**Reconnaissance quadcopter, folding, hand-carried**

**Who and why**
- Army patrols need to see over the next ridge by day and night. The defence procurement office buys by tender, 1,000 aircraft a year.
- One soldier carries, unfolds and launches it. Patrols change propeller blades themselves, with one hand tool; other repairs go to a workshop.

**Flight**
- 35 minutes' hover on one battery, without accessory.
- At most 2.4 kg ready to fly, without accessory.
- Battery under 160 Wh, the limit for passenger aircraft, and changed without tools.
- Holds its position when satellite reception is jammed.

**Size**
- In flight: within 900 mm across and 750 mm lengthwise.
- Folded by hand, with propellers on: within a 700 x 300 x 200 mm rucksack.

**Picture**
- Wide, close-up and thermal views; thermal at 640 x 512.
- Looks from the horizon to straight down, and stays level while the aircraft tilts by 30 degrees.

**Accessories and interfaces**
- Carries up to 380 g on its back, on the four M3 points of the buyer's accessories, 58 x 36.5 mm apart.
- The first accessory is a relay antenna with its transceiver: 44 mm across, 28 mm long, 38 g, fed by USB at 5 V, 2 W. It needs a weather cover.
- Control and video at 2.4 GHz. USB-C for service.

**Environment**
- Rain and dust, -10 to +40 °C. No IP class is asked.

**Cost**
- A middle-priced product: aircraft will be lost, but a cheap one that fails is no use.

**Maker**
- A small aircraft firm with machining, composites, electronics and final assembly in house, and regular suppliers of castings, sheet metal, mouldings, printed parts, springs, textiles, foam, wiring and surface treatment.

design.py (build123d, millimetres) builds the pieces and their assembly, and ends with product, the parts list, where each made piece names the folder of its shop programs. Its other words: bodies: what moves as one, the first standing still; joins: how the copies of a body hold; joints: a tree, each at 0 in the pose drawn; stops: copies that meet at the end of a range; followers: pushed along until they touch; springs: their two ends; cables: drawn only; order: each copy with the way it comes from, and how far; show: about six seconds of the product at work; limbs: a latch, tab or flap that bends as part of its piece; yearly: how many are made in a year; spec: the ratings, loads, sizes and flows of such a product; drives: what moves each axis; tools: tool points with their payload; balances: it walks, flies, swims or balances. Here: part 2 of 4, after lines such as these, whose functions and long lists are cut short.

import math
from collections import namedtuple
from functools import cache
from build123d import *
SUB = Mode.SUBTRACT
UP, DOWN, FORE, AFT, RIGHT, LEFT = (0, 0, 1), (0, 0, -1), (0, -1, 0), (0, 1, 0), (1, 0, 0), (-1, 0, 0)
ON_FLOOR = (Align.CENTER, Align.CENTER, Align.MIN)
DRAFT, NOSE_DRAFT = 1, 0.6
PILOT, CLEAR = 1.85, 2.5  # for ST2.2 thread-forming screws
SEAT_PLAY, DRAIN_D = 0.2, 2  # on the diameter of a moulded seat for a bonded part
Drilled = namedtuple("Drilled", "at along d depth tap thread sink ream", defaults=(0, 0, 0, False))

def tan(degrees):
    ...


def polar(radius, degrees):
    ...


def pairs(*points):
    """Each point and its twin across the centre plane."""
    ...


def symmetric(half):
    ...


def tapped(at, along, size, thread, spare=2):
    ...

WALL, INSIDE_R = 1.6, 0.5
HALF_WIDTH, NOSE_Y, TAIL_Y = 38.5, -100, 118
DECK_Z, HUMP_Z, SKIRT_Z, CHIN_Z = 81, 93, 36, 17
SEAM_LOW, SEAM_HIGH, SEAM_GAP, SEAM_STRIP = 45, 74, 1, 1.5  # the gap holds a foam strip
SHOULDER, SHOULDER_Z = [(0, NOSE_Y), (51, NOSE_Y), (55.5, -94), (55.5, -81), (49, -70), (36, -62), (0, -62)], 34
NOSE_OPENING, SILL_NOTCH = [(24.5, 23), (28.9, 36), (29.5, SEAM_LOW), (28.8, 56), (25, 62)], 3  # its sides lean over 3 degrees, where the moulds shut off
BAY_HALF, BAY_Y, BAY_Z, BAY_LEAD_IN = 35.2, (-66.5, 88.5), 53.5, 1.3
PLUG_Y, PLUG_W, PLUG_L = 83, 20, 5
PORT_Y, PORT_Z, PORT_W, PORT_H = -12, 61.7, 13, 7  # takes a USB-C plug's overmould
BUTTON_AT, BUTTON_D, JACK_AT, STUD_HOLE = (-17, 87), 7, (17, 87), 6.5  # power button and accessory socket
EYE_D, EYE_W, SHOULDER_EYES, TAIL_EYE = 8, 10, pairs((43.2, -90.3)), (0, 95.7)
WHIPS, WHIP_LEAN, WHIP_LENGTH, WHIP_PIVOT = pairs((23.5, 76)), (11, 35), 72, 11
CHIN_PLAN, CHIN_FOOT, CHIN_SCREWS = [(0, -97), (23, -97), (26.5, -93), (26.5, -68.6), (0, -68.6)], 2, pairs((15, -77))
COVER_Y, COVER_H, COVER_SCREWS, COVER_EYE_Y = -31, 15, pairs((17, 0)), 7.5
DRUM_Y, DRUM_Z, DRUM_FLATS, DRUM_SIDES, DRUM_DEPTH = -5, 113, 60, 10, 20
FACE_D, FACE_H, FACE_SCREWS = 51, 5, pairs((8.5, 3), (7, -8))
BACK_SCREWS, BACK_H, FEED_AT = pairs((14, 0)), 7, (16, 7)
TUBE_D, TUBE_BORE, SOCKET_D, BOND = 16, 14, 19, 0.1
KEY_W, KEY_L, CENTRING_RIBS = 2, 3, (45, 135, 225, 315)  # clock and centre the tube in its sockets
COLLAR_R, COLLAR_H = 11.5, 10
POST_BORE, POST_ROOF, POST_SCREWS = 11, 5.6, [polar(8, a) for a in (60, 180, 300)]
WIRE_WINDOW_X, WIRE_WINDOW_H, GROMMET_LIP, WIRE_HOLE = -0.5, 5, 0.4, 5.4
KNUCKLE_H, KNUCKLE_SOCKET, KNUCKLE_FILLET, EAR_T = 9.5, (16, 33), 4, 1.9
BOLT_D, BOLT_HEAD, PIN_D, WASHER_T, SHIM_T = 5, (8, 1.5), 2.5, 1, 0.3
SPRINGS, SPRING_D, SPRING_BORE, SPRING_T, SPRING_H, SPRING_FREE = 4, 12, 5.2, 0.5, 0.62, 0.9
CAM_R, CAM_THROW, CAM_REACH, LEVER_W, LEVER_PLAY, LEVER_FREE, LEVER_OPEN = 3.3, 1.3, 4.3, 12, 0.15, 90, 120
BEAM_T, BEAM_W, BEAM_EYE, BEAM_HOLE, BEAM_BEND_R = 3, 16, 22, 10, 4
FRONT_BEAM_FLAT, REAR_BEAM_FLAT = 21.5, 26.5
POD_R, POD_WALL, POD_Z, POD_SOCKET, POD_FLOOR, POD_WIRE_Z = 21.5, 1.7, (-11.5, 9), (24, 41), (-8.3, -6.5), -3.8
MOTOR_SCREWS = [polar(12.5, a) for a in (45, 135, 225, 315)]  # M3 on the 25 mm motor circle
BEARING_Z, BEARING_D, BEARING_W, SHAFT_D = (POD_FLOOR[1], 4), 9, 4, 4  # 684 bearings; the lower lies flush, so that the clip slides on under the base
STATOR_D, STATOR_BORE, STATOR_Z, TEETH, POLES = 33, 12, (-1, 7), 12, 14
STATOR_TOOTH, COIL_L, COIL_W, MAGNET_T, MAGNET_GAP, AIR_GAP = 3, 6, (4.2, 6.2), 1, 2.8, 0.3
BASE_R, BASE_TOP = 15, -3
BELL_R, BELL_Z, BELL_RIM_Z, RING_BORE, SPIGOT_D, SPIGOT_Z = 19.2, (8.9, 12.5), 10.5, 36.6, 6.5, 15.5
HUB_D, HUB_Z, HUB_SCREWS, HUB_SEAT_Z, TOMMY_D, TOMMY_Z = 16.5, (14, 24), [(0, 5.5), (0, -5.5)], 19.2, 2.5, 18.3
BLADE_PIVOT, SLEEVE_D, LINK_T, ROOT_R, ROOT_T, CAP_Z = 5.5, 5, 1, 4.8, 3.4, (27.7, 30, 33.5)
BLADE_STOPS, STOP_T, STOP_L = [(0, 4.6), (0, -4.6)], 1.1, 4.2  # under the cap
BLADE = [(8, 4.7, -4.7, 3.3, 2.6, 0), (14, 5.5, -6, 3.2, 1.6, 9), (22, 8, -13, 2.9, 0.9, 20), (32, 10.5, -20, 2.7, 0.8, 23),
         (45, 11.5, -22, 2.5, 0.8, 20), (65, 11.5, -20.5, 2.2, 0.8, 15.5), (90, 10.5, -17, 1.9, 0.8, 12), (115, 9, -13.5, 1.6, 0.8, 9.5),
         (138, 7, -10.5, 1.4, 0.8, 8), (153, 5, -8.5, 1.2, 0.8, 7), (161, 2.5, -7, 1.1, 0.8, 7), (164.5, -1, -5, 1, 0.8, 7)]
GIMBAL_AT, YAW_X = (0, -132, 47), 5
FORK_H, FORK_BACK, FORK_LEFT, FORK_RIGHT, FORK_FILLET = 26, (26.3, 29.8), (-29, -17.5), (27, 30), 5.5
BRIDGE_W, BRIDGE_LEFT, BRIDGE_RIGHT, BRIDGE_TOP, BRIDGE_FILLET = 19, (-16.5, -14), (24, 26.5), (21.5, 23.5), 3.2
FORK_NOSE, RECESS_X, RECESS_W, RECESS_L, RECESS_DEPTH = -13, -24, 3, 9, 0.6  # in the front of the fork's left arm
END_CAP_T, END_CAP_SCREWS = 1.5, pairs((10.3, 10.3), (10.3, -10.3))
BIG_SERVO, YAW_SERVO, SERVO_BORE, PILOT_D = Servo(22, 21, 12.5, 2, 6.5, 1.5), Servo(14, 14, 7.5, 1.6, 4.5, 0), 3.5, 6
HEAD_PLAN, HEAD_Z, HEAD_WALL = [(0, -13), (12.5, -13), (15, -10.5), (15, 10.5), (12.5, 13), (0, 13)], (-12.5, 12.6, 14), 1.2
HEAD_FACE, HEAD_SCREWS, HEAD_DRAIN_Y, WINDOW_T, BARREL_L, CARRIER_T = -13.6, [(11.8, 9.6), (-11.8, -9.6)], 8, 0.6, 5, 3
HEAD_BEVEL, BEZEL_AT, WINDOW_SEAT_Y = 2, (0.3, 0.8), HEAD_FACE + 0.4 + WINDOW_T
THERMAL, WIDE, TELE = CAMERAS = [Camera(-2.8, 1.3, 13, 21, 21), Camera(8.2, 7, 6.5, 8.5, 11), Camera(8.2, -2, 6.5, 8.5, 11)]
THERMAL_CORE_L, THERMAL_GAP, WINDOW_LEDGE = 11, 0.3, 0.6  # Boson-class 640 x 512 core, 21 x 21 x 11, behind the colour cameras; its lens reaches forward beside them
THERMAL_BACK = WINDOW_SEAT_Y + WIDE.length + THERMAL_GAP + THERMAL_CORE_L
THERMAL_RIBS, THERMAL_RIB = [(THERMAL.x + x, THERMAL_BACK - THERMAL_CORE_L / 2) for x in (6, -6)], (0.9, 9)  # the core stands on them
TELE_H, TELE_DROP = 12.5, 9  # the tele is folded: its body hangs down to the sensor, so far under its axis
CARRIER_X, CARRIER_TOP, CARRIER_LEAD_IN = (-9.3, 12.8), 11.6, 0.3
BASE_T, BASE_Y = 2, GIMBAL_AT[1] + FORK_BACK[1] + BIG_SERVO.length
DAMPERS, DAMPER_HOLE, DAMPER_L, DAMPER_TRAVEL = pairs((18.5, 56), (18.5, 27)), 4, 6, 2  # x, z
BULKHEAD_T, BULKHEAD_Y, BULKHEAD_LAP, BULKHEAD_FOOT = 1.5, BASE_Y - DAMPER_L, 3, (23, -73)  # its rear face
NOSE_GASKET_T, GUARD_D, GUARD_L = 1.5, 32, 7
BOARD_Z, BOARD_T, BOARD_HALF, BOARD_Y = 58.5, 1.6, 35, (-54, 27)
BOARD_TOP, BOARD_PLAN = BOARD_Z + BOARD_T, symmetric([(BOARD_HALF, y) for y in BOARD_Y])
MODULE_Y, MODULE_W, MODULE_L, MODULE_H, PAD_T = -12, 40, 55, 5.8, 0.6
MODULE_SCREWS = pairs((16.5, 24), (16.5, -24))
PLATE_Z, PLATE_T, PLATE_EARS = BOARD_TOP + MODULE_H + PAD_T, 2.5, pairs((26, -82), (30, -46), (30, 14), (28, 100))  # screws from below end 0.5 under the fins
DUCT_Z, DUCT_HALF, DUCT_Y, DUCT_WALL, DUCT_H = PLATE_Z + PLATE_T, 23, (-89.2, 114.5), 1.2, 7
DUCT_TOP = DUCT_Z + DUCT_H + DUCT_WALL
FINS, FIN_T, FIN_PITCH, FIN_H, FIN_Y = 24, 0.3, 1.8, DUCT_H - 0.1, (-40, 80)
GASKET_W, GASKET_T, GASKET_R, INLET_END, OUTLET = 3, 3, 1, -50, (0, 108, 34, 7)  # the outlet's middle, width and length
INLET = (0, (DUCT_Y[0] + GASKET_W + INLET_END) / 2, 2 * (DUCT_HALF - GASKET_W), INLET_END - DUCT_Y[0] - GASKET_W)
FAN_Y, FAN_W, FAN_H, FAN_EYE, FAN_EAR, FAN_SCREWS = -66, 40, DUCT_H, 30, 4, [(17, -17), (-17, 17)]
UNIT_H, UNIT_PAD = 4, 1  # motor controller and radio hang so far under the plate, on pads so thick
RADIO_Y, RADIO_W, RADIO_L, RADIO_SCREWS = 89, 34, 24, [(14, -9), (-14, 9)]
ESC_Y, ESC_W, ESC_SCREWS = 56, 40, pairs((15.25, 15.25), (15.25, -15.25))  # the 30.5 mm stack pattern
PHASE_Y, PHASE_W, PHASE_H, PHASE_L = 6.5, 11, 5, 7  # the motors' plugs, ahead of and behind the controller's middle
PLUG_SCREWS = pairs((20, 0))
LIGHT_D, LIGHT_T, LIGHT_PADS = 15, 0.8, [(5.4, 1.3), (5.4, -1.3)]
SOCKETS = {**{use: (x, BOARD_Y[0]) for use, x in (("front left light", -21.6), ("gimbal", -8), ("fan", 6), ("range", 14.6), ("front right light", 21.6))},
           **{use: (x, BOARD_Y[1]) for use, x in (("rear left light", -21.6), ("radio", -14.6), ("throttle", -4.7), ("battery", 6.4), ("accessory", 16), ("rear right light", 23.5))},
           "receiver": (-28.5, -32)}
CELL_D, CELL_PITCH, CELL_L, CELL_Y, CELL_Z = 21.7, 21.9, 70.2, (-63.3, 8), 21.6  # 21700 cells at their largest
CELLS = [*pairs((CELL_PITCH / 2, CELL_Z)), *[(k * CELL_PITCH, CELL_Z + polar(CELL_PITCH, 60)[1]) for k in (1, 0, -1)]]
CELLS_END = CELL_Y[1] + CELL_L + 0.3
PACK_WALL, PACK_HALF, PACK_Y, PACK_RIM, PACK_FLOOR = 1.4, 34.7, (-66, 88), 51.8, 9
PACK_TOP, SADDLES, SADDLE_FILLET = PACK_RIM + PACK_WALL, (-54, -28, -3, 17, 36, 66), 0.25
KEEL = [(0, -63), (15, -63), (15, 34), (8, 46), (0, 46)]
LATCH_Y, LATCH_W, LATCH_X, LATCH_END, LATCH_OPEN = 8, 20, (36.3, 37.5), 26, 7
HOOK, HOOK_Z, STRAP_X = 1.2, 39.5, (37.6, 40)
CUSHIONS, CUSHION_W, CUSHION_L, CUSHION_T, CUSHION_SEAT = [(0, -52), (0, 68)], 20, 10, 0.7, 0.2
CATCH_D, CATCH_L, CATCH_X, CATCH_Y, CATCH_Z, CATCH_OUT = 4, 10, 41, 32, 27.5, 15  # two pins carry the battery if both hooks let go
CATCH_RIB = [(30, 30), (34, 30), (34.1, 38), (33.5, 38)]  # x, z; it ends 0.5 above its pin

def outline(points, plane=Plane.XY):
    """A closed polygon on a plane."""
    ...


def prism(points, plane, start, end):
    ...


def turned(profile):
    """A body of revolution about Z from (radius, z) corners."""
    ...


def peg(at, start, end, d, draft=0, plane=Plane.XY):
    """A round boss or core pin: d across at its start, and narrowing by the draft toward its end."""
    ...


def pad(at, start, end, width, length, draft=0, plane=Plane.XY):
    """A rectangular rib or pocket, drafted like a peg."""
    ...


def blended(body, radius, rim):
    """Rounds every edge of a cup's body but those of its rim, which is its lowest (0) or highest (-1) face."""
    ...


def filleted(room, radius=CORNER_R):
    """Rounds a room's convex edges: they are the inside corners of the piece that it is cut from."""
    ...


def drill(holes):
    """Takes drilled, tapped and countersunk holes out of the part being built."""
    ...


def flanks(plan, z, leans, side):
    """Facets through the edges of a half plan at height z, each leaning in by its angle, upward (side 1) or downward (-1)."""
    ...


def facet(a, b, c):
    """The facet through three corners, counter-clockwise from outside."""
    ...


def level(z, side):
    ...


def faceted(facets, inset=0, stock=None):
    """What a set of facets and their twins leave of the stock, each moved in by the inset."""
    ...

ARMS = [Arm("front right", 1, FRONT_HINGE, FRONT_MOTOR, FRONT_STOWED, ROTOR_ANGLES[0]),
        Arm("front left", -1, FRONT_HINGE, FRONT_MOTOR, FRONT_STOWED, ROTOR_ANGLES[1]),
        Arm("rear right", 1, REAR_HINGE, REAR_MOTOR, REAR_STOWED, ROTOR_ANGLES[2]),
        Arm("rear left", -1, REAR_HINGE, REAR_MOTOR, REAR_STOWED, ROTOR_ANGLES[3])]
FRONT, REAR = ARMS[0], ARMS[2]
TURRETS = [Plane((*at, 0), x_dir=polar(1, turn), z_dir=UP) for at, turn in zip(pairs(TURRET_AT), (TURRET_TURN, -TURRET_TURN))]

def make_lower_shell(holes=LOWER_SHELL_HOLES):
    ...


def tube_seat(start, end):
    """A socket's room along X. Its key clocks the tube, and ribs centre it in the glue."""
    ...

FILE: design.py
class Beam:
    """A bent strip under two hinge seats, which takes the arms' bending across the body."""

    def __init__(self, arm, flat):
        under = arm.seat.offset(-WALL - BEAM_T)
        self.flat, self.angle = flat, math.degrees(math.asin(under.z_dir.X))
        up = Vector(0, under.z_dir.Y, under.z_dir.Z).normalized()
        self.frame = Plane(Vector(0, under.origin.Y, under.origin.Z) + up * (under.origin.X - flat) * tan(self.angle), x_dir=(1, 0, 0), z_dir=up)
        self.wing = Plane(self.frame.to_local_coords(under.origin), x_dir=(1, 0, -tan(self.angle)), z_dir=(tan(self.angle), 0, 1))
        self.setback = BEAM_BEND_R * tan(self.angle / 2)
        self.reach = (self.wing.origin - Vector(flat, 0, 0)).length - self.setback
        self.screws = [tuple(self.wing.to_local_coords(self.frame.to_local_coords(under.from_local_coords(at))))[:2] for at in POST_SCREWS]

    def wing_sketch(self):
        with BuildSketch() as wing:
            Circle(BEAM_EYE / 2)
            Rectangle(self.reach, BEAM_W, align=(Align.MAX, Align.CENTER))
            Circle(BEAM_HOLE / 2, mode=SUB)
            with Locations(*self.screws):
                Circle(1.35, mode=SUB)
        return wing.sketch

    def part(self):
        start = self.flat - self.setback
        with BuildPart() as beam:
            Box(start, BEAM_W, BEAM_T, align=(Align.MIN, Align.CENTER, Align.MIN))
            revolve(beam.faces().sort_by(Axis.X)[-1], Axis((start, 0, -BEAM_BEND_R), (0, 1, 0)), self.angle)
            extrude(self.wing * self.wing_sketch(), amount=BEAM_T)
            mirror(about=Plane.YZ)
        return beam.part


FRONT_BEAM, REAR_BEAM = Beam(FRONT, FRONT_BEAM_FLAT), Beam(REAR, REAR_BEAM_FLAT)


def make_front_beam():
    return FRONT_BEAM.part()


def make_rear_beam():
    return REAR_BEAM.part()


# ---------------------------------------------------------------- motor pods, motors and propellers

def pod_room(side, reach=0):
    """The hollow above (1) or below (-1) the pod's floor."""
    floor, rim = (POD_FLOOR[1], POD_Z[1]) if side > 0 else (POD_FLOOR[0], POD_Z[0])
    return blended(peg((0, 0), floor, rim + side * reach, 2 * (POD_R - POD_WALL) - 0.2, -0.6), POD_WALL / 2, -1 if side > 0 else 0)


def pod_socket():
    with BuildPart() as socket:
        add(tube_seat(*POD_SOCKET))
        add(peg((0, 0), POD_SOCKET[0], POD_R, TUBE_BORE - 0.1, 2, Plane.YZ))
        add(peg((0, POD_WIRE_Z), POD_R + 1, POD_R - 4, WIRE_HOLE, DRAFT, Plane.YZ))
        add(pod_room(1), mode=SUB)
    return socket.part


def make_pod():
    low, high = POD_Z
    with BuildPart() as pod:
        add(turned([(0, low), (POD_R - 0.8, low), (POD_R - 0.2, low + 0.8), (POD_R, 0), (POD_R - 0.15, high - 0.5), (POD_R - 0.6, high), (0, high)]))
        add(Plane.YZ * turned([(0, 17), (8, 17), (SOCKET_D / 2, POD_SOCKET[0]), (SOCKET_D / 2, POD_SOCKET[1] - 0.5), (SOCKET_D / 2 - 0.5, POD_SOCKET[1]), (0, POD_SOCKET[1])]))
        gusset = outline(symmetric([(15, 14), (8.5, POD_SOCKET[1] - 3)]), Plane.XY.rotated((0, 0, -90)))
        extrude(gusset, amount=1.1, both=True)
        add([pod_room(1, 2), pod_room(-1)], mode=SUB)
        add(pod_socket(), mode=SUB)
        with BuildSketch(Plane.XY.offset(POD_FLOOR[0])):  # screws, the shaft's clip, the light's wires and drains
            with Locations(*MOTOR_SCREWS):
                Circle(1.7)
            Circle(4)
            with Locations((10, 0)):
                SlotOverall(17, 4)
            with Locations(*[polar(17, a) for a in (90, 180, 270)]):
                Circle(1.6)
        extrude(amount=POD_FLOOR[1] - POD_FLOOR[0], mode=SUB)
    return pod.part


BASE_END = BEARING_Z[1] + BEARING_W
BASE_PROFILE = [(STATOR_BORE / 2 - 0.32, BASE_END), (STATOR_BORE / 2 - 0.02, BASE_END - 0.3), (STATOR_BORE / 2 - 0.02, STATOR_Z[0]), (7.2, STATOR_Z[0]), (7.2, BASE_TOP),
                (BASE_R, BASE_TOP), (BASE_R, POD_FLOOR[1])]
BASE_WAIST, BEARING_BOND = 7.5, 0.03
BASE_SEAT_R = (BEARING_D + BEARING_BOND) / 2
BASE_SEATS = [[(BEARING_D / 2 + 0.3, mouth), (BASE_SEAT_R, mouth + way * 0.3), (BASE_SEAT_R, floor), (BASE_WAIST / 2, floor)]
              for mouth, floor, way in ((BASE_END, BEARING_Z[1], -1), (POD_FLOOR[1], BEARING_Z[0] + BEARING_W, 1))]
BASE_HOLES = [tapped((*at, POD_FLOOR[1]), UP, 3, 5) for at in MOTOR_SCREWS]


def make_motor_base():
    with BuildPart() as base:
        add(turned([*BASE_PROFILE, *BASE_SEATS[1], *reversed(BASE_SEATS[0])]))
        drill(BASE_HOLES)
    return base.part


BELL_TOP = [(SPIGOT_D / 2 - 0.35, SPIGOT_Z), (SPIGOT_D / 2 - 0.05, SPIGOT_Z - 0.3), (SPIGOT_D / 2 - 0.05, BELL_Z[1]), (HUB_D / 2, BELL_Z[1]), (HUB_D / 2 + 1.5, 11), (BELL_R - 0.3, 11), (BELL_R, 10.7)]
BELL_UNDER = [(2.8, BASE_END), (2.8, BELL_Z[0]), (RING_BORE / 2 - 0.02, BELL_Z[0]), (RING_BORE / 2 - 0.02, BELL_RIM_Z), (BELL_R, BELL_RIM_Z)]
BELL_HOLES = [*[Drilled((*polar(13.8, a), 11), DOWN, 6.5, 3) for a in range(0, 360, 45)], *[tapped((*at, BELL_Z[1]), DOWN, 2, 4.6) for at in HUB_SCREWS]]


def make_bell():
    with BuildPart() as bell:
        add(turned([(SHAFT_D / 2, SPIGOT_Z), *BELL_TOP, *reversed(BELL_UNDER), (SHAFT_D / 2, BASE_END)]))
        drill(BELL_HOLES)
    return bell.part


CLIP_GROOVE = (BEARING_Z[0] - 0.65, BEARING_Z[0], 1.6)  # DIN 6799 3.2: from, to, root radius
SHAFT_END, SHAFT_PRESS, JOURNAL_D = BEARING_Z[0] - 1.5, 0.03, SHAFT_D - 0.01
SHAFT_PROFILE = [(SHAFT_D / 2 - 0.3, SHAFT_END), (JOURNAL_D / 2, SHAFT_END + 0.3), (JOURNAL_D / 2, BASE_END), ((SHAFT_D + SHAFT_PRESS) / 2, BASE_END + 0.5), ((SHAFT_D + SHAFT_PRESS) / 2, SPIGOT_Z)]


def make_shaft():
    low, high, root = CLIP_GROOVE
    with BuildPart() as shaft:
        add(turned([(0, SHAFT_END), *SHAFT_PROFILE, (0, SPIGOT_Z)]))
        add(turned([(root, low), (SHAFT_D, low), (SHAFT_D, high), (root, high)]), mode=SUB)
    return shaft.part


def make_hub_washer():
    with BuildPart() as washer:
        with BuildSketch():
            Circle(HUB_D / 2 + 0.25)
            Circle(SPIGOT_D / 2 + 0.1, mode=SUB)
            with Locations(*HUB_SCREWS):
                Circle(1.1, mode=SUB)
        extrude(amount=HUB_Z[0] - BELL_Z[1])
    return washer.part


HUB_PROFILE = [(HUB_D / 2 - 0.4, HUB_Z[0]), (HUB_D / 2, HUB_Z[0] + 0.4), (HUB_D / 2, HUB_Z[1] - 0.2), (HUB_D / 2 - 0.2, HUB_Z[1])]
HUB_RECESS = [(SPIGOT_D / 2 + 0.3, HUB_Z[0]), (SPIGOT_D / 2, HUB_Z[0] + 0.3), (SPIGOT_D / 2, SPIGOT_Z + 1)]
HUB_HOLES = [*[tapped((x, 0, HUB_Z[1]), DOWN, 3, 6) for x in (BLADE_PIVOT, -BLADE_PIVOT)], *[Drilled((*at, HUB_Z[1]), DOWN, 2.2, 11) for at in HUB_SCREWS],
             Drilled((*polar(HUB_D / 2, 135), TOMMY_Z), (*polar(1, -45), 0), TOMMY_D, HUB_D + 1)]  # a bar through it holds the rotor while the screws are tightened
HUB_COUNTERBORE = 4


def make_hub():
    with BuildPart() as hub:
        add(turned([*HUB_PROFILE, (0, HUB_Z[1]), (0, HUB_RECESS[-1][1]), *reversed(HUB_RECESS)]))
        add([peg(at, HUB_Z[1], HUB_SEAT_Z, HUB_COUNTERBORE) for at in HUB_SCREWS], mode=SUB)
        drill(HUB_HOLES)
    return hub.part


def cap_pocket():
    with BuildPart() as pocket:
        with BuildSketch(Plane.XY.offset(CAP_Z[1])):
            SlotCenterToCenter(2 * BLADE_PIVOT, 6.6)
        extrude(amount=CAP_Z[2] - CAP_Z[1], taper=-DRAFT)
    return pocket.part


def make_blade_cap():
    low, seat, top = CAP_Z
    with BuildPart() as cap:
        with BuildSketch(Plane.XY.offset(low)):
            SlotOverall(23, 14)
        extrude(amount=seat - low + 0.5, taper=2)
        with BuildSketch(Plane.XY.offset(seat)):
            SlotOverall(20.4, 11.5)
        extrude(amount=top - seat, taper=3)
        add(cap_pocket(), mode=SUB)
        add([pad(at, low, HUB_Z[1], STOP_T, STOP_L, DRAFT) for at in BLADE_STOPS])  # they space the cap and stop the folding blades, whose gate marks pass between them
        with Locations(*pairs((BLADE_PIVOT, 0, seat))):
            Hole(SLEEVE_D / 2 + 0.1)
    return cap.part


def make_pivot_link():
    """Ties the tops of both pivots together, so that the blades pull against each other and bend neither screw."""
    with BuildPart() as link:
        with BuildSketch():
            SlotCenterToCenter(2 * BLADE_PIVOT, 6.3)
            with Locations(*pairs((BLADE_PIVOT, 0))):
                Circle(1.55, mode=SUB)
        extrude(amount=LINK_T)
    return link.part


def blade_section(station, lead, trail, thick, land, pitch):
    """A cambered section, thickest a third of the chord behind its leading edge."""
    camber = (lead - trail) * 0.028 * min(pitch / 7, 1)
    stations = [(lead + (trail - lead) * part, fullness) for part, fullness in ((0, 0), (0.12, 0.66), (0.35, 1), (0.7, 0.64), (1, 0))]
    top, under = ([Vector(station, y, y * tan(pitch) + f * camber + side * (land + f * (thick - land)) / 2) for y, f in stations] for side in (1, -1))
    curve = lambda points: Edge.make_spline(points, parameters=[0, 0.12, 0.35, 0.7, 1])
    return Face(Wire([curve(top), Edge.make_line(top[-1], under[-1]), curve(under), Edge.make_line(under[0], top[0])]))


def make_ccw_blade():
    """340 x 127 mm propeller, about the blade's pivot."""
    with BuildPart() as blade:
        loft([blade_section(*row) for row in BLADE])
        with BuildSketch():
            Circle(ROOT_R)
            Rectangle(BLADE[0][0], 2 * ROOT_R, align=(Align.MIN, Align.CENTER))
            Circle(SLEEVE_D / 2 + 0.1, mode=SUB)
        extrude(amount=ROOT_T / 2, both=True)
    return blade.part


def make_cw_blade():
    with BuildPart() as blade:
        add(make_ccw_blade())
        mirror(about=Plane.XZ, mode=Mode.REPLACE)
    return blade.part


def make_light_board():
    with BuildPart() as board:
        Cylinder(LIGHT_D / 2, LIGHT_T, align=ON_FLOOR)
    return board.part


def make_light_lens():
    r = LIGHT_D / 2 + 0.2
    with BuildPart() as lens:
        add(turned([(r, 0), (r + 1.4, 0), (r + 1.35, 2.6), (r + 0.4, 3.3), (0, 3.3), (0, 2.2), (r - 0.1, 2.2)]))
    return lens.part


# ---------------------------------------------------------------- gimbal

def rounded_outline(corners, plane=Plane.XY):
    """A polygon of (x, y, corner radius)."""
    with BuildSketch() as shape:
        add(outline([c[:2] for c in corners]))
        for x, y, radius in corners:
            fillet(shape.vertices().sort_by_distance((x, y, 0))[0], radius)
    return plane * shape.sketch.face()


def fork_outline():
    (left, left_in), (right_in, right), (back_in, back), r = FORK_LEFT, FORK_RIGHT, FORK_BACK, FORK_FILLET
    return rounded_outline([(left, FORK_NOSE, 0.4), (left_in, FORK_NOSE, 1.5), (left_in, 21, r), (-12.5, back_in, r), (19.7, back_in, r), (right_in, 18.8, r), (right_in, -10, 1),
                            (right, -10, 1), (right, 20, 4), (20.5, back, 4), (-14.5, back, 4), (left, 15, 4)])


SERVO_SCREWS = (BIG_SERVO.spread, -BIG_SERVO.spread)
# Motor bore and bearing seat are reamed in line from the left; the 683 bearing is bonded
FORK_HOLES = [Drilled((FORK_LEFT[0], 0, 0), RIGHT, 8, 12), Drilled((FORK_LEFT[0], 0, 0), RIGHT, BIG_SERVO.d, 13, ream=True),
              Drilled((FORK_RIGHT[0], 0, 0), RIGHT, 7.02, 5, ream=True),
              *[tapped((FORK_LEFT[0], *at), RIGHT, 1.6, 4.4) for at in END_CAP_SCREWS],
              *[Drilled((FORK_RIGHT[1], y, 0), LEFT, 3.2, 4) for y in SERVO_SCREWS],  # driver access
              Drilled((0, FORK_BACK[1], 0), FORE, PILOT_D, 5, ream=True),
              Drilled((-18, 26.5, 0), (*polar(1, -45), 0), SERVO_BORE, 5),  # lets the flexible circuit out to the pitch shaft
              *[Drilled((x, FORK_BACK[0], 0), AFT, 2.2, 4, sink=4.5) for x in SERVO_SCREWS]]
END_CAP_HOLES = [Drilled((*at, 0), UP, 1.8, END_CAP_T + 1, sink=3.2) for at in END_CAP_SCREWS]


def make_fork():
    with BuildPart() as fork:
        extrude(fork_outline(), amount=FORK_H / 2, both=True)
        with BuildSketch(Plane.XZ.offset(-FORK_NOSE)):
            with Locations((RECESS_X, 0)):
                SlotOverall(RECESS_L, RECESS_W, rotation=90)
        extrude(amount=-RECESS_DEPTH, mode=SUB)
        drill(FORK_HOLES)
    return fork.part


def make_end_cap(holes=END_CAP_HOLES):
    with BuildPart() as cap:
        with BuildSketch():
            RectangleRounded(FORK_H, FORK_H, 2)
            Circle(SERVO_BORE / 2, mode=SUB)
            with Locations(*pairs((BIG_SERVO.spread, 0)), (0, BIG_SERVO.spread)):  # the motor's screws and its lead
                Circle(1.2, mode=SUB)
        extrude(amount=END_CAP_T)
        drill(holes)
    return cap.part


def bridge_outline():
    (left, left_in), (right_in, right), (under, top), r = BRIDGE_LEFT, BRIDGE_RIGHT, BRIDGE_TOP, BRIDGE_FILLET
    return rounded_outline([(left, -11, 1), (left_in, -11, 1), (left_in, 16, r), (YAW_X - 12, 16, 1), (YAW_X - 9, under, r), (YAW_X + 9, under, r), (YAW_X + 12, 16, 1),
                            (right_in, 16, r), (right_in, -11, 1), (right, -11, 1), (right, 18.3, 2.5), (YAW_X + 13.4, 18.3, r), (YAW_X + 10.4, top, 3),
                            (YAW_X - 10.4, top, 3), (YAW_X - 13.4, 18.3, r), (left, 18.3, 2.5)])


# The holes for the motor's pilot and for the pin are reamed in line from the left
BRIDGE_HOLES = [Drilled((BRIDGE_LEFT[0], 0, 0), RIGHT, PILOT_D, 4, ream=True), Drilled((BRIDGE_RIGHT[0], 0, 0), RIGHT, 3.02, 4, ream=True),
                *[Drilled((BRIDGE_RIGHT[1], 0, z), LEFT, 4.6, 4) for z in SERVO_SCREWS],  # driver access
                *[Drilled((BRIDGE_LEFT[1], 0, z), LEFT, 2.2, 4, sink=4.5) for z in SERVO_SCREWS],
                Drilled((-11.5, 18.5, 0), FORE, SERVO_BORE, 4.5),  # lets the flexible circuit up to the yaw shaft
                *[Drilled((YAW_X + x, BRIDGE_TOP[1], 0), FORE, d, 3) for x, d in ((0, SERVO_BORE), (YAW_SERVO.spread, 1.8), (-YAW_SERVO.spread, 1.8))]]


def make_bridge():
    """Drawn lying on its side: Y is up in the aircraft."""
    with BuildPart() as bridge:
        extrude(bridge_outline(), amount=BRIDGE_W / 2, both=True)
        drill(BRIDGE_HOLES)
    return bridge.part


def head_skin(inset):
    low, rim, _ = HEAD_Z
    half = HEAD_PLAN[2][0]
    bevel = facet((half, 0, low + HEAD_BEVEL), (half - HEAD_BEVEL, 0, low), (half - HEAD_BEVEL, 1, low))
    return faceted([*flanks(HEAD_PLAN, rim, [0.6] * 5, -1), bevel, level(low, -1), level(rim + inset, 1)], inset)


def head_room():
    return blended(head_skin(HEAD_WALL), HEAD_WALL / 2, -1)


def lens_bores():
    """The germanium window lies on a ledge, and each glass window on its camera's barrel."""
    bores = []
    for camera in CAMERAS:
        r = (camera.barrel + SEAT_PLAY) / 2
        throat = [(r - WINDOW_LEDGE, 11), (r - WINDOW_LEDGE, -WINDOW_SEAT_Y), (r, -WINDOW_SEAT_Y)] if camera is THERMAL else [(r, 11)]
        bores.append(Plane.XZ * Pos(camera.x, camera.z) * turned([(0, 11), *throat, (r, -HEAD_FACE - 0.4), (r + 0.4, -HEAD_FACE), (0, -HEAD_FACE)]))
    return bores


def make_head():
    low, rim, _ = HEAD_Z
    with BuildPart() as head:
        add(head_skin(0))
        with BuildSketch(Plane.XZ.offset(-HEAD_FACE)):
            with Locations(BEZEL_AT):
                RectangleRounded(24.2, 22, 4)
        extrude(amount=-1.5)
        add(head_room(), mode=SUB)
        add([peg(at, rim, low + 1, 3.8, -0.6) & head_skin(0.5) for at in HEAD_SCREWS])
        add([peg(at, rim, rim - 5, 1.5, 0.5) for at in HEAD_SCREWS], mode=SUB)
        add([pad(at, THERMAL.z - THERMAL.body / 2, low + 1, *THERMAL_RIB, -0.6) for at in THERMAL_RIBS])
        add(lens_bores(), mode=SUB)
        add(peg((0, HEAD_DRAIN_Y), low, low + HEAD_WALL, DRAIN_D), mode=SUB)  # weep hole
    return head.part


def make_head_lid():
    _, rim, top = HEAD_Z
    with BuildPart() as lid:
        add(faceted([*flanks(HEAD_PLAN, rim, [4] * 5, 1), level(top, 1), level(rim, -1)]))
        add([pad((side * 13.15, side * 4.5), rim, rim - 1.2, 1, 5, DRAFT) for side in (1, -1)])  # locating lips, clear of the thermal core either way round
        with BuildSketch(Plane.XY.offset(rim)):
            Circle(SERVO_BORE / 2)
            with Locations(*HEAD_SCREWS):
                Circle(0.95)
        extrude(amount=top - rim, mode=SUB)
        drill([Drilled(at, UP, 1.9, top - rim, sink=3.2) for at in pairs((YAW_SERVO.spread, 0, rim))])  # the rotor's screws lie flush above the thermal core
    return lid.part


def make_camera_carrier():
    """Z looks ahead. The colour cameras' barrels fill its bores, their shoulders lie on z = 0, and the rail between them keeps their pictures level.
    The thermal lens drops into the saddle beside them."""
    floor, (left, right), saddle = HEAD_Z[0] + HEAD_WALL, CARRIER_X, (THERMAL.barrel + SEAT_PLAY) / 2
    flank, horn = THERMAL.x + saddle, THERMAL.z + polar(saddle, 225)[1]
    rail_low, rail_high = TELE.z - TELE_DROP + TELE_H, WIDE.z - WIDE.body / 2
    with BuildPart() as carrier:
        with BuildSketch():
            Polygon((left, floor), (right - 1.5, floor), (right, floor + 1.5), (right, CARRIER_TOP), (flank + 1, CARRIER_TOP), (flank, CARRIER_TOP - 1.5),
                    (flank, THERMAL.z), (THERMAL.x, horn), (left, horn), align=None)
            with Locations(THERMAL[:2]):
                Circle(saddle, mode=SUB)
        extrude(amount=CARRIER_T, dir=UP, taper=0.6)
        add(pad((WIDE.x, (rail_low + rail_high) / 2), 0, -2, WIDE.body - 1.5, rail_high - rail_low - 0.1))
        for camera in (WIDE, TELE):
            bore = camera.barrel + 0.06
            drill([Drilled((camera.x, camera.z, 0), UP, bore, CARRIER_T, sink=bore + 2 * CARRIER_LEAD_IN)])
    return carrier.part


def make_gimbal_base():
    """Stands upright behind the bulkhead; Y is up in the aircraft."""
    (x, top), (_, bottom) = DAMPERS[::2]
    with BuildPart() as base:
        with BuildSketch():
            with Locations((0, (top + bottom) / 2)):
                RectangleRounded(2 * x + 8, top - bottom + 9, 4)
            with Locations(*DAMPERS):
                Circle(DAMPER_HOLE / 2, mode=SUB)
            with Locations((0, GIMBAL_AT[2])):
                Circle(SERVO_BORE / 2, mode=SUB)
                with Locations(*pairs((BIG_SERVO.spread, 0)), (0, -BIG_SERVO.spread)):  # the motor's screws and its lead
                    Circle(1.1, mode=SUB)
        extrude(amount=BASE_T)
    return base.part


def nose_lap():
    """The nose's opening, and the lap round it that the gasket covers."""
    with BuildSketch() as lap:
        Polygon(*symmetric(NOSE_OPENING), align=None)
        offset(amount=BULKHEAD_LAP)
    return lap.sketch


FOOT_Z = CHIN_Z + WALL
BULKHEAD_BEND = (BULKHEAD_Y + BULKHEAD_T, FOOT_Z + 2 * BULKHEAD_T)  # y and z of the bend's axis


def bulkhead_wall():
    with BuildSketch() as wall:
        add(nose_lap())
        with Locations((0, BULKHEAD_BEND[1])):
            Rectangle(100, 10, align=(Align.CENTER, Align.MAX), mode=SUB)
        with Locations((0, GIMBAL_AT[2])):
            Circle(BIG_SERVO.d / 2 + DAMPER_TRAVEL, mode=SUB)
        with Locations(*DAMPERS):
            Circle(DAMPER_HOLE / 2, mode=SUB)
    return wall.sketch


def bulkhead_foot():
    half, heel = BULKHEAD_FOOT
    with BuildSketch() as foot:
        Polygon(*symmetric([(half, BULKHEAD_BEND[0]), (half, heel)]), align=None)
        fillet(foot.vertices().group_by(Axis.Y)[-1], 3)
        with Locations(*CHIN_SCREWS):
            Circle(CLEAR / 2, mode=SUB)
    return foot.sketch


def make_bulkhead():
    """Closes the nose and carries the gimbal's dampers."""
    half, (y, z) = BULKHEAD_FOOT[0], BULKHEAD_BEND
    with BuildPart() as bulkhead:
        extrude(bulkhead_foot(), amount=BULKHEAD_T, dir=UP)
        revolve(outline(symmetric([(half, 0), (half, BULKHEAD_T)]), Plane.XZ.offset(-y)), Axis((0, y, z - FOOT_Z), LEFT), 90)
        extrude(Plane.XZ.offset(-BULKHEAD_Y) * Pos(0, -FOOT_Z) * bulkhead_wall(), amount=BULKHEAD_T, dir=FORE)
    return bulkhead.part


def make_nose_gasket():
    with BuildPart() as gasket:
        with BuildSketch():
            add(nose_lap())
            Polygon(*symmetric(NOSE_OPENING), align=None, mode=SUB)
        extrude(amount=NOSE_GASKET_T, dir=UP)
    return gasket.part


def make_splash_guard():
    """A ring of soft foam between bulkhead and gimbal base; it clears the roll motor, and moves with the dampers."""
    with BuildPart() as guard:
        with BuildSketch():
            Circle(GUARD_D / 2)
            Circle(BIG_SERVO.d / 2 + 1, mode=SUB)
        extrude(amount=GUARD_L)
    return guard.part


# ---------------------------------------------------------------- core

def make_main_board():
    with BuildPart() as board:
        with BuildSketch():
            Polygon(*BOARD_PLAN, align=None)
            with Locations(*[(x, y + MODULE_Y) for x, y in MODULE_SCREWS]):
                Circle(1.1, mode=SUB)
        extrude(amount=BOARD_T, dir=UP)
    return board.part


FAN_LEAD = (SOCKETS["fan"][0], FAN_Y + 2)

PLATE_HOLES = [Drilled((x, y + middle, 0), UP, 1.6, PLATE_T + 2, 2, PLATE_T + 1)
               for middle, screws in ((FAN_Y, FAN_SCREWS), (MODULE_Y, MODULE_SCREWS), (ESC_Y, ESC_SCREWS), (PLUG_Y, PLUG_SCREWS), (RADIO_Y, RADIO_SCREWS)) for x, y in screws]


def make_core_plate(holes=PLATE_HOLES):
    """The air duct's floor. The boards hang under it in the dry, and give it their heat. Its first ears tie the nose down between the front hinges."""
    with BuildPart() as plate:
        with BuildSketch():
            with Locations((0, sum(DUCT_Y) / 2)):
                RectangleRounded(2 * DUCT_HALF, DUCT_Y[1] - DUCT_Y[0], 1)
            for x, y in PLATE_EARS[::2]:
                with Locations((0, y)):
                    SlotCenterToCenter(2 * x, 7)
            with Locations(*PLATE_EARS, FAN_LEAD):
                Circle(CLEAR / 2, mode=SUB)
            with Locations(OUTLET[:2]):
                RectangleRounded(*OUTLET[2:], GASKET_R, mode=SUB)
        extrude(amount=PLATE_T)
        drill(holes)
    return plate.part


def make_heat_sink():
    """Folded fins, along Y from 0."""
    with BuildPart() as sink:
        with BuildSketch(Plane.XZ):
            with GridLocations(FIN_PITCH, 0, FINS, 1, align=Align.MIN):
                Rectangle(FIN_T, FIN_H, align=(Align.CENTER, Align.MIN))
            with Locations(*[((k + 0.5) * FIN_PITCH, FIN_T / 2 if k % 2 else FIN_H - FIN_T / 2) for k in range(FINS - 1)]):
                Rectangle(FIN_PITCH, FIN_T)
        extrude(amount=FIN_Y[1] - FIN_Y[0], dir=AFT)
    return sink.part


def duct_skin(inset):
    plan = [(0, DUCT_Y[0]), (DUCT_HALF, DUCT_Y[0]), (DUCT_HALF, DUCT_Y[1] - 2), (DUCT_HALF - 2, DUCT_Y[1]), (0, DUCT_Y[1])]
    return faceted([*flanks(plan, DUCT_Z, [DRAFT] * 4, 1), level(DUCT_TOP, 1), level(DUCT_Z - inset, -1)], inset)


def make_core_frame():
    """Bonded on the core plate, it shuts fan and fins, and the rain that comes with the air, away from the boards."""
    with BuildPart() as core:
        add(blended(duct_skin(0), 0.6, 0))
        add(blended(duct_skin(DUCT_WALL), 0.3, 0), mode=SUB)
        add(peg((0, FAN_Y), DUCT_TOP, DUCT_Z, FAN_EYE), mode=SUB)
    return core.part


def gasket(width, length):
    """A frame of foam round an opening, at its free thickness: it is squeezed by over a quarter."""
    with BuildPart() as frame:
        with BuildSketch():
            RectangleRounded(width + 2 * GASKET_W, length + 2 * GASKET_W, GASKET_R + GASKET_W)
            RectangleRounded(width, length, GASKET_R, mode=SUB)
        extrude(amount=GASKET_T)
    return frame.part


def make_inlet_gasket():
    return gasket(*INLET[2:])


def make_outlet_gasket():
    return gasket(*OUTLET[2:])


# ---------------------------------------------------------------- battery

PACK_PLAN = [(0, PACK_Y[0]), (PACK_HALF, PACK_Y[0]), (PACK_HALF, PACK_Y[1]), (0, PACK_Y[1])]


def pack_forms(inset):
    """The tub and its keel."""
    bilge = facet((PACK_HALF, 0, 37.5), (18.3, 0, PACK_FLOOR), (18.3, 1, PACK_FLOOR))
    return [faceted([*flanks(PACK_PLAN, PACK_RIM, (DRAFT, DRAFT, 3), -1), bilge, level(PACK_FLOOR, -1), level(PACK_RIM + inset, 1)], inset),
            faceted([*flanks(KEEL, PACK_FLOOR, (10, 8, 15, 25), -1), level(0, -1), level(PACK_FLOOR + 3.5, 1)], inset)]


def pack_skin(inset):
    with BuildPart() as skin:
        add(pack_forms(inset))
        fillet([edge for face in skin.faces() for root in face.inner_wires() for edge in root.edges()], PACK_WALL / 2)
    return skin.part


def pack_room():
    with BuildPart() as room:
        add([blended(form, PACK_WALL / 2, -1) for form in pack_forms(PACK_WALL)])
    return room.part


def make_battery_tub():
    """The keel is an empty skid, and three saddles under each group of cells brace it."""
    with BuildPart() as saddles:
        add([pad((0, y), 19, 0, 60, 0.9, -0.6) for y in SADDLES])
        add(pack_skin(PACK_WALL / 2), mode=Mode.INTERSECT)
        add([peg(at, -100, 100, CELL_D + 0.1, plane=Plane.XZ) for at in CELLS[:2]], mode=SUB)
        add(pad((0, 0), 13.5, 20, 9, 200, -DRAFT), mode=SUB)  # way for the cell taps
    with BuildPart() as tub:
        add(pack_skin(0))
        add([prism([(side * x, z) for x, z in CATCH_RIB], Plane.XZ.offset(-CATCH_Y), -1.5, 1.5) for side in (1, -1)])  # the catch pins reach under these ribs
        add(filleted(pack_room() - saddles.part, SADDLE_FILLET), mode=SUB)
    return tub.part


def latch_arms():
    """Each hangs from the lid, hooks over its strap, and ends in a pad and a ledge for the fingers."""
    inner, outer = LATCH_X
    barb = STRAP_X[0] + HOOK
    profile = [(PACK_HALF - 2, PACK_RIM), (inner - 0.5, PACK_RIM), (inner - 0.1, PACK_RIM - 0.5), (inner + 0.15, LATCH_END), (outer + 4, LATCH_END), (outer + 4, LATCH_END + 1.4),
               (outer + 1, LATCH_END + 1.6), (outer, LATCH_END + 2.6), (outer, HOOK_Z), (barb, HOOK_Z), (barb, HOOK_Z + 0.8), (outer, HOOK_Z + 4.5),
               (outer, PACK_TOP - 1), (outer - 1, PACK_TOP), (PACK_HALF - 2, PACK_TOP)]
    return [prism([(side * x, z) for x, z in profile], Plane.XZ.offset(-LATCH_Y), -LATCH_W / 2, LATCH_W / 2) for side in (1, -1)]


def make_battery_lid():
    with BuildPart() as lid:
        extrude(outline(symmetric(PACK_PLAN[1:3]), Plane.XY.offset(PACK_RIM)), amount=PACK_WALL, dir=UP)
        chamfer(lid.faces().sort_by(Axis.Z)[-1].edges(), 0.9)
        add([pad(at, PACK_RIM, PACK_RIM - 2, 1.3, PACK_Y[1] - PACK_Y[0] - 2 * PACK_WALL - 0.4, DRAFT) for at in pairs((PACK_HALF - PACK_WALL - 0.75, sum(PACK_Y) / 2))])
        add(latch_arms())
        add([pad(at, PACK_TOP, PACK_TOP - CUSHION_SEAT, CUSHION_W + 2, CUSHION_L + 2) for at in CUSHIONS], mode=SUB)
        add(pad((0, PLUG_Y), PACK_RIM, PACK_TOP, PLUG_W + 0.2, PLUG_L + 0.2), mode=SUB)
    return lid.part


# ---------------------------------------------------------------- bought parts

def ring(bore, d, start, end):
    with BuildPart() as part:
        add(turned([(bore / 2, start), (d / 2, start), (d / 2, end), (bore / 2, end)]))
    return part.part


def screw(d, length, head_d, head_h, form="pan"):
    """The head bears at z = 0, and the shank points down."""
    r, rim = d / 2, head_d / 2
    top = 0 if form == "countersunk" else head_h
    head = {"countersunk": [(rim, 0), (r, r - rim)], "cap": [(rim - 0.15, top), (rim, top - 0.2), (rim, 0), (r, 0)],
            "button": [(0.45 * rim, top), (0.9 * rim, 0.4 * top), (rim, 0.15 * top), (rim, 0), (r, 0)]}.get(form, [(0.62 * rim, top), (rim, 0.45 * top), (rim, 0), (r, 0)])
    tip = [(r, 0.8 * d - length), (0.2 * r, -length)] if form == "tapping" else [(r, 0.12 * d - length), (0.76 * r, -length)]
    with BuildPart() as part:
        add(turned([(0, top), *head, *tip, (0, -length)]))
        with BuildSketch(Plane.XY.offset(top)):
            if form in ("pan", "tapping"):
                Rectangle(d, 0.25 * d)
                Rectangle(0.25 * d, d)
            else:
                RegularPolygon(0.33 * d, 6, major_radius=False)
        extrude(amount=-0.55 * head_h, mode=SUB)
    return part.part


def nut(d, flats, height):
    with BuildPart() as part:
        with BuildSketch():
            RegularPolygon(flats / 2, 6, major_radius=False)
            Circle(d / 2, mode=SUB)
        extrude(amount=height)
    return part.part


def make_disc_spring():
    """Four discs in series, rims outermost, as the shut cam presses them."""
    rim, bore, dish = SPRING_D / 2, SPRING_BORE / 2, SPRING_H - SPRING_T
    with BuildPart() as stack:
        for k in range(SPRINGS):
            low, (wide, narrow) = k * SPRING_H, ((rim, bore), (bore, rim))[k % 2]
            land = math.copysign(0.3, narrow - wide)
            add(turned([(wide, low), (wide + land, low), (narrow, low + dish), (narrow, low + SPRING_H), (narrow - land, low + SPRING_H), (wide, low + SPRING_T)]))
    return stack.part


def make_grooved_pin():
    with BuildPart() as pin:
        add([peg((0, 0), 0, LEVER_W, PIN_D), peg((0, 0), LEVER_W / 3, 2 * LEVER_W / 3, PIN_D + 0.08)])
    return pin.part


def make_grommet():
    """Lines the wires' way through shell, beam and post. Its round lip stands above the window's sill, and keeps them off the metal."""
    r, under, bore, top = BEAM_HOLE / 2, -WALL - BEAM_T, 2.1, COLLAR_H + GROMMET_LIP
    with BuildPart() as grommet:
        with BuildSketch(Plane.XZ) as section:
            Polygon((bore, under - 1.2), (r, under - 1.2), (POST_BORE / 2, under), (r, under), (r, 0), (POST_BORE / 2, 0), (POST_BORE / 2, top), (4.3, top), (bore, top - 6), align=None)
            fillet(section.vertices().group_by(Axis.Y)[-1], 0.5)
        revolve(axis=Axis.Z)
    return grommet.part


def make_clip():
    with BuildPart() as clip:
        add(ring(3.2, 7, 0, 0.6))
        add(pad((3, 0), 0, 0.6, 6, 2.7), mode=SUB)
    return clip.part


def outer_race(inner, d, width):
    with BuildPart() as race:
        add(ring(inner + 0.2, d, 0, width))
        add([peg((0, 0), 0, 0.3, d - 1.4), peg((0, 0), width, width - 0.3, d - 1.4)], mode=SUB)
    return race.part


def arm_tube(arm):
    """Notched for the sockets' keys; of the two notches at the pod, one is for a right arm and one for a left."""
    start, end = KNUCKLE_SOCKET[0], arm.length - POD_SOCKET[0]
    with BuildPart() as tube:
        add(Plane.YZ * ring(TUBE_BORE, TUBE_D, start, end))
        add([Rot(turn, 0, 0) * pad((x, 0), 0, TUBE_D, 2 * KEY_L + 0.4, KEY_W) for x, turn in ((start, 0), (end, arm.twist), (end, -arm.twist))], mode=SUB)
    return tube.part


def make_stator():
    """Each tooth carries 16 turns, in star."""
    low, high = STATOR_Z
    with BuildPart() as stator:
        with BuildSketch(Plane.XY.offset(low)):
            Circle(STATOR_D / 2)
            Circle(STATOR_D / 2 - 1.2, mode=SUB)
            with PolarLocations(STATOR_D / 2, TEETH, 180 / TEETH):
                Rectangle(4, 1.8, mode=SUB)
            with PolarLocations(11.7, TEETH):
                Rectangle(8, STATOR_TOOTH)
            Circle(8.2)
            Circle(STATOR_BORE / 2, mode=SUB)
        extrude(amount=high - low)
        with BuildSketch(Plane.XY.offset((low + high) / 2)):
            with PolarLocations(11.9, TEETH):
                Polygon(*symmetric([(COIL_W[0] / 2, -COIL_L / 2), (COIL_W[1] / 2, COIL_L / 2)]), rotation=-90, align=None)
        extrude(amount=(high - low + 3) / 2, both=True)
    return stator.part


def make_magnet_ring():
    """The steel ring is thicker behind the magnets than at the rim, which takes the bell."""
    low, high = STATOR_Z
    with BuildPart() as rotor:
        with BuildSketch(Plane.XY.offset(low)):
            Circle(RING_BORE / 2 + 0.3)
            Circle(STATOR_D / 2 + AIR_GAP, mode=SUB)
            with PolarLocations(RING_BORE / 2, POLES):
                Rectangle(6, MAGNET_GAP, mode=SUB)
        extrude(amount=high - low)
        add(ring(STATOR_D + 2 * (AIR_GAP + MAGNET_T), 2 * BELL_R, low - 0.5, high + 1))
        add(ring(RING_BORE, 2 * BELL_R, high + 1, BELL_RIM_Z))
        add(peg((0, 0), BELL_RIM_Z, BELL_RIM_Z - 0.3, RING_BORE + 0.6, 45), mode=SUB)
    return rotor.part


def servo_taps(servo, moving):
    z, way = (servo.length, -1) if moving else (0, 1)
    return [((x, 0, z), (x, 0, z + way * servo.length * 0.34)) for x in (servo.spread, -servo.spread)]


def servo_half(servo, moving):
    """A gimbal motor: the stator's seat is z = 0, and the rotor's hollow shaft runs in it."""
    joint = servo.length * 0.45
    with BuildPart() as half:
        if moving:
            add([ring(SERVO_BORE, servo.rotor, joint + 0.1, servo.length), ring(SERVO_BORE, 5, 0.5, joint + 0.1), ring(SERVO_BORE, 6, 0.2, 0.9),
                 ring(SERVO_BORE, PILOT_D - 0.02, joint + 0.1, servo.length + servo.pilot)])
        else:
            add([ring(5.06, servo.d - 0.02, 1, joint), ring(6.2, servo.d - 0.02, 0, 1)])
        add([peg(a, a[2], b[2], servo.screw) for a, b in servo_taps(servo, moving)], mode=SUB)
    return half.part


def head_camera(barrel, size, length, barrel_l=BARREL_L, folded=False):
    """Looks along +Z, with the front of its barrel at z = 0; Y is up."""
    middle, height = (TELE_H / 2 - TELE_DROP, TELE_H) if folded else (0, size)
    with BuildPart() as camera:
        add(peg((0, 0), 0, -barrel_l, barrel))
        add(pad((0, middle), -barrel_l, -length, size, height))
        add(peg((0, 0), 0, -0.8, 0.7 * barrel, 45), mode=SUB)
    return camera.part


def make_fisheye():
    with BuildPart() as eye:
        add(pad((0, 0), 0, -6, EYE_W, EYE_W))
        with BuildSketch(Plane.XZ):
            with BuildLine():
                Polyline((0, WALL + 1.7), (0, 0), (EYE_D / 2, 0), (EYE_D / 2, WALL + 0.2))
                RadiusArc((0, WALL + 1.7), (EYE_D / 2, WALL + 0.2), 6.2)
            make_face()
        revolve(axis=Axis.Z)
    return eye.part


def make_whip_base():
    with BuildPart() as base:
        add(turned([(0, -6), (3, -6), (3, 0), (4.2, 0), (4.2, 2), (3.5, 2.5), (3.5, WHIP_PIVOT + 2), (2.8, WHIP_PIVOT + 3), (0, WHIP_PIVOT + 3)]))
        add(pad((0, 3.2), WHIP_PIVOT - 1.8, WHIP_PIVOT + 4, 3.8, 10), mode=SUB)
        add(peg((0, WHIP_PIVOT), -4.4, 4.4, 1.6, plane=Plane.YZ))
        add([peg((0, WHIP_PIVOT), 3 * side, 4.6 * side, 3.4, plane=Plane.YZ) for side in (1, -1)])
    return base.part


def make_whip():
    with BuildPart() as whip:
        add(turned([(0, 0), (1.8, 0), (1.8, 8), (1.5, 12), (1.5, WHIP_LENGTH - 7), (1.9, WHIP_LENGTH - 6), (1.9, WHIP_LENGTH - 1), (1, WHIP_LENGTH), (0, WHIP_LENGTH)]))
        add(peg((0, 0), -1.9, 1.9, 3.5, plane=Plane.YZ))
        add(peg((0, 0), -2, 2, 1.6, plane=Plane.YZ), mode=SUB)
    return whip.part


LINK_Z = (FACE_H - 2.4, -DRUM_DEPTH - BACK_H + WALL)
LINK_TAPS = [*[((*at, LINK_Z[0]), (*at, LINK_Z[0] - 5)) for at in FACE_SCREWS], *[((*at, LINK_Z[1]), (*at, LINK_Z[1] + 5)) for at in BACK_SCREWS]]


def make_link_antenna():
    front, back = LINK_Z
    with BuildPart() as antenna:
        add(turned([(0, front), (22, front), (22, front - 14), (18, front - 14), (18, back), (0, back)]))
        add([peg(a, a[2], b[2], 2) for a, b in LINK_TAPS], mode=SUB)
    return antenna.part


def make_computer():
    with BuildPart() as module:
        add([pad((0, 0), 3, 4.2, MODULE_W, MODULE_L), pad((0, 0), 4.2, MODULE_H, 30, 40)])
        add([peg(at, 0, MODULE_H + PAD_T, 4.4) for at in MODULE_SCREWS])
        add([peg(at, 0, MODULE_H + PAD_T, 2.2) for at in MODULE_SCREWS], mode=SUB)
    return module.part


def make_fan():
    """Draws from above and blows toward +Y."""
    with BuildPart() as fan:
        with BuildSketch():
            RectangleRounded(FAN_W, FAN_W, 2)
        extrude(amount=FAN_H)
        add([ring(12, FAN_EYE, 1, FAN_H), pad((0, 14), 1, FAN_H - 1, 27, 13)], mode=SUB)
        with Locations((0, 0, FAN_H / 2)):
            with PolarLocations(9.8, 13):
                Box(8.8, 0.5, 4, rotation=(0, 0, 15))
        add([pad(at, FAN_EAR, FAN_H, 6.2, 6.2) for at in FAN_SCREWS], mode=SUB)
        add([peg(at, 0, FAN_EAR, 2.2) for at in FAN_SCREWS], mode=SUB)
    return fan.part


def module(layers):
    """A bought board or pad: layers of (width, length, height), one on another from z = 0."""
    with BuildPart() as unit:
        z = 0
        for width, length, height in layers:
            add(pad((0, 0), z, z + height, width, length))
            z += height
    return unit.part


def hung_unit(size, hot, screws):
    """A board with its hot parts on top, and spacers that reach up to the core plate."""
    with BuildPart() as unit:
        add(module([(*size, BOARD_T), (*hot, UNIT_H - UNIT_PAD - BOARD_T)]))
        add([peg(at, 0, UNIT_H, 4.4) for at in screws])
        add([peg(at, 0, UNIT_H, 2.2) for at in screws], mode=SUB)
    return unit.part


ESC_HOT, RADIO_HOT = (36, 24), (22, 20)
PHASE_SEATS = [Plane((arm.side * ESC_W / 2, -PHASE_Y if arm.front else PHASE_Y, -PHASE_H / 2), x_dir=(0, arm.side, 0), z_dir=(arm.side, 0, 0)) for arm in ARMS]


def phase_nose():
    """Two of its corners are cut off, so that it goes in one way only."""
    x, y = PHASE_W / 2 - 0.8, PHASE_H / 2 - 0.8
    return prism(symmetric([(x - 1, -y), (x, 1 - y), (x, y)]), Plane.XY, -5, 0)


def make_phase_plug():
    with BuildPart() as plug:
        add([phase_nose(), pad((0, 0), 0, PHASE_L, PHASE_W, PHASE_H - 0.4)])
    return plug.part


def make_motor_controller():
    with BuildPart() as controller:
        add(hung_unit((ESC_W, ESC_W), ESC_HOT, ESC_SCREWS))
        add([pad((0, 0), 0, -9, PHASE_W, PHASE_H, plane=seat) for seat in PHASE_SEATS])
        add([seat * phase_nose() for seat in PHASE_SEATS], mode=SUB)
    return controller.part


def connector_blades(length, play=0):
    return [pad((x, 0), BAY_Z, BAY_Z - length, 0.8 + play, 3 + play) for x in (-7.5, -4.5, -1.5, 1.5, 4.5, 7.5)]


def make_battery_plug():
    """On a small board that hangs from the core plate; it reaches through the bay's roof."""
    with BuildPart() as plug:
        add([pad((0, 0), BAY_Z, BOARD_Z, PLUG_W, PLUG_L), pad((0, 0), BOARD_Z, BOARD_TOP, 2 * DUCT_HALF, PLUG_L + 2), *connector_blades(5)])
        add([peg(at, BOARD_TOP, PLATE_Z, 4.4) for at in PLUG_SCREWS])
        add([peg(at, BOARD_Z, PLATE_Z, 2.2) for at in PLUG_SCREWS], mode=SUB)
    return plug.part


def make_battery_socket():
    with BuildPart() as socket:
        add([pad((0, 0), PACK_TOP, PACK_TOP - 8, PLUG_W, PLUG_L), pad((0, 0), PACK_RIM, PACK_RIM - 1.2, PLUG_W + 8, PLUG_L)])
        add(connector_blades(5.5, 0.04), mode=SUB)
    return socket.part


JACK_H, JACK_PLUG_H = 3, 11


def make_accessory_socket():
    with BuildPart() as socket:
        add(turned([(0, -6), (3, -6), (3, 0), (4.2, 0), (4.2, JACK_H), (2, JACK_H), (2, -2), (0, -2)]))
    return socket.part


def make_accessory_plug():
    with BuildPart() as plug:
        add(turned([(0, -1.5), (2, -1.5), (2, JACK_H), (3, JACK_H), (3, JACK_PLUG_H - 3), (1.5, JACK_PLUG_H), (0, JACK_PLUG_H)]))
    return plug.part


def make_catch_pin():
    """Its knob bears at z = 0, and the shank points down; drawn without the spring ball that snaps in behind the lug."""
    r = CATCH_D / 2
    with BuildPart() as pin:
        add(turned([(0, -CATCH_L), (r - 0.5, -CATCH_L), (r, 0.5 - CATCH_L), (r, 0), (4, 0), (4, 1.2), (2.5, 2.2), (2.5, 4.5), (4, 5.5), (4, 7), (0, 7)]))
    return pin.part


def make_cells():
    with BuildPart() as pack:
        for y in CELL_Y:
            with BuildSketch(Plane.XZ.offset(-y)):
                with Locations(*CELLS):
                    Circle(CELL_D / 2)
            extrude(amount=-CELL_L)
        for start, end in ((CELL_Y[0] - 0.3, CELL_Y[0]), (CELL_Y[0] + CELL_L, CELL_Y[1]), (CELL_Y[1] + CELL_L, CELLS_END)):
            add(prism(symmetric([(16, 18), (28, 44)]), Plane.XZ, -start, -end))  # tabs on their insulating card
    return pack.part


def make_button():
    with BuildPart() as button:
        add(turned([(0, -WALL - 1), (2.4, -WALL - 1), (2.4, -WALL), (BUTTON_D / 2, -WALL), (BUTTON_D / 2, 0), (5, 0), (5, 6), (0, 6)]))
    return button.part


def make_damper():
    """Its two necks are pulled through gimbal base and bulkhead on the bench; z = 0 is the base's front face."""
    neck, low, high = DAMPER_HOLE / 2, -BASE_T, DAMPER_L + BULKHEAD_T
    with BuildPart() as damper:
        add(turned([(1, low - 1.4), (neck, low - 1.4), (neck + 0.6, low), (neck, low), (neck, 0), (3.2, 0), (4.2, 2), (4.2, DAMPER_L - 2), (3.2, DAMPER_L), (neck, DAMPER_L),
                    (neck, high), (neck + 0.6, high), (neck, high + 1.4), (1, high + 1.4)]))
    return damper.part


STAY_HEAD, STAY_CAP = DAMPER_L + BULKHEAD_T + 1.4, -BASE_T - 2.2


def make_damper_pin():
    """Plugs the damper's front neck, and runs free through the rest. Its head and its cap are wider than the holes in the plates."""
    with BuildPart() as pin:
        add([peg((0, 0), STAY_HEAD, STAY_HEAD + 0.8, 6), peg((0, 0), STAY_HEAD, DAMPER_L, 2.2), peg((0, 0), DAMPER_L, STAY_CAP - 2, 1.4)])
    return pin.part


# ---------------------------------------------------------------- places

FLIP = Rot(180, 0, 0)
HERE = Location()
GIMBAL = Pos(GIMBAL_AT)
HEAD = GIMBAL * Pos(YAW_X, 0, 0)
DRUM = Pos(0, DRUM_Y, DRUM_Z) * Plane.XZ.location
DRUM_BACK = DRUM * Pos(0, 0, -DRUM_DEPTH) * Rot(0, 180, 0)
BASE = Plane.XZ.offset(-BASE_Y).location
ROLL_MOTOR = BASE * Pos(0, GIMBAL_AT[2])
PITCH_MOTOR = GIMBAL * Plane.YZ.offset(FORK_LEFT[0]).location
YAW_MOTOR = HEAD * Pos(0, 0, BRIDGE_TOP[0]) * FLIP
PITCH_BEARING = GIMBAL * Plane.YZ.offset(FORK_RIGHT[0]).location
OPTICS_SEAT = HEAD * Pos(0, WINDOW_SEAT_Y + BARREL_L, 0) * Plane.XZ.location
THERMAL_LENS = HEAD * Pos(THERMAL.x, THERMAL_BACK - THERMAL.length, THERMAL.z) * Plane.XZ.location
WINDOWS = [OPTICS_SEAT * Pos(camera.x, camera.z, BARREL_L) for camera in CAMERAS]
DRIVER_Z = 32
COMPUTER, CONTROLLER, RADIO = Pos(0, MODULE_Y, BOARD_TOP), Pos(0, ESC_Y, PLATE_Z - UNIT_H), Pos(0, RADIO_Y, PLATE_Z - UNIT_H)
EYES = [*[seat.offset(HUMP_Z - WALL).location for seat in TURRETS], Pos(0, COVER_Y + COVER_EYE_Y, DECK_Z + COVER_H - WALL),
        *[Pos(*at, SHOULDER_Z + WALL) * FLIP for at in SHOULDER_EYES], Pos(*TAIL_EYE, SKIRT_Z + WALL) * FLIP]
PORT = Plane((-HALF_WIDTH + (SEAM_HIGH - PORT_Z) * tan(DRAFT), PORT_Y, PORT_Z), x_dir=(0, 1, 0), z_dir=(-1, 0, -tan(DRAFT))).location
HINGES, TUBES, PODS, ROTORS = ([getattr(arm, frame).location for arm in ARMS] for frame in ("hinge", "tube", "pod", "rotor"))
PIVOTS = pairs((BLADE_PIVOT, 0))


def from_above(points, z, frame=HERE):
    return [frame * Pos(p[0], p[1], z) for p in points]


def from_below(points, z, frame=HERE):
    return [place * FLIP for place in from_above(points, z, frame)]


def copies(piece, places):
    return [place * piece for place in places]


if __name__ == "__main__":
    tapping = screw(2.2, 8, 4.2, 1.8, "tapping")
    button_m25 = screw(2.5, 8, 4.7, 1.4, "button")
    pan_m2, pan_m2x6, pan_m2x10 = (screw(2, length, 4, 1.6) for length in (5, 6, 10))
    sunk_m2 = screw(2, 6, 4.48, 1.24, "countersunk")
    big_screws, yaw_screws = pairs((BIG_SERVO.spread, 0)), pairs((YAW_SERVO.spread, 0))
    hub, thin_nut = make_hub(), nut(6, 10, 3.2)
    assembly = Compound(children=[
        HERE * make_lower_shell(),  # Lower shell-1
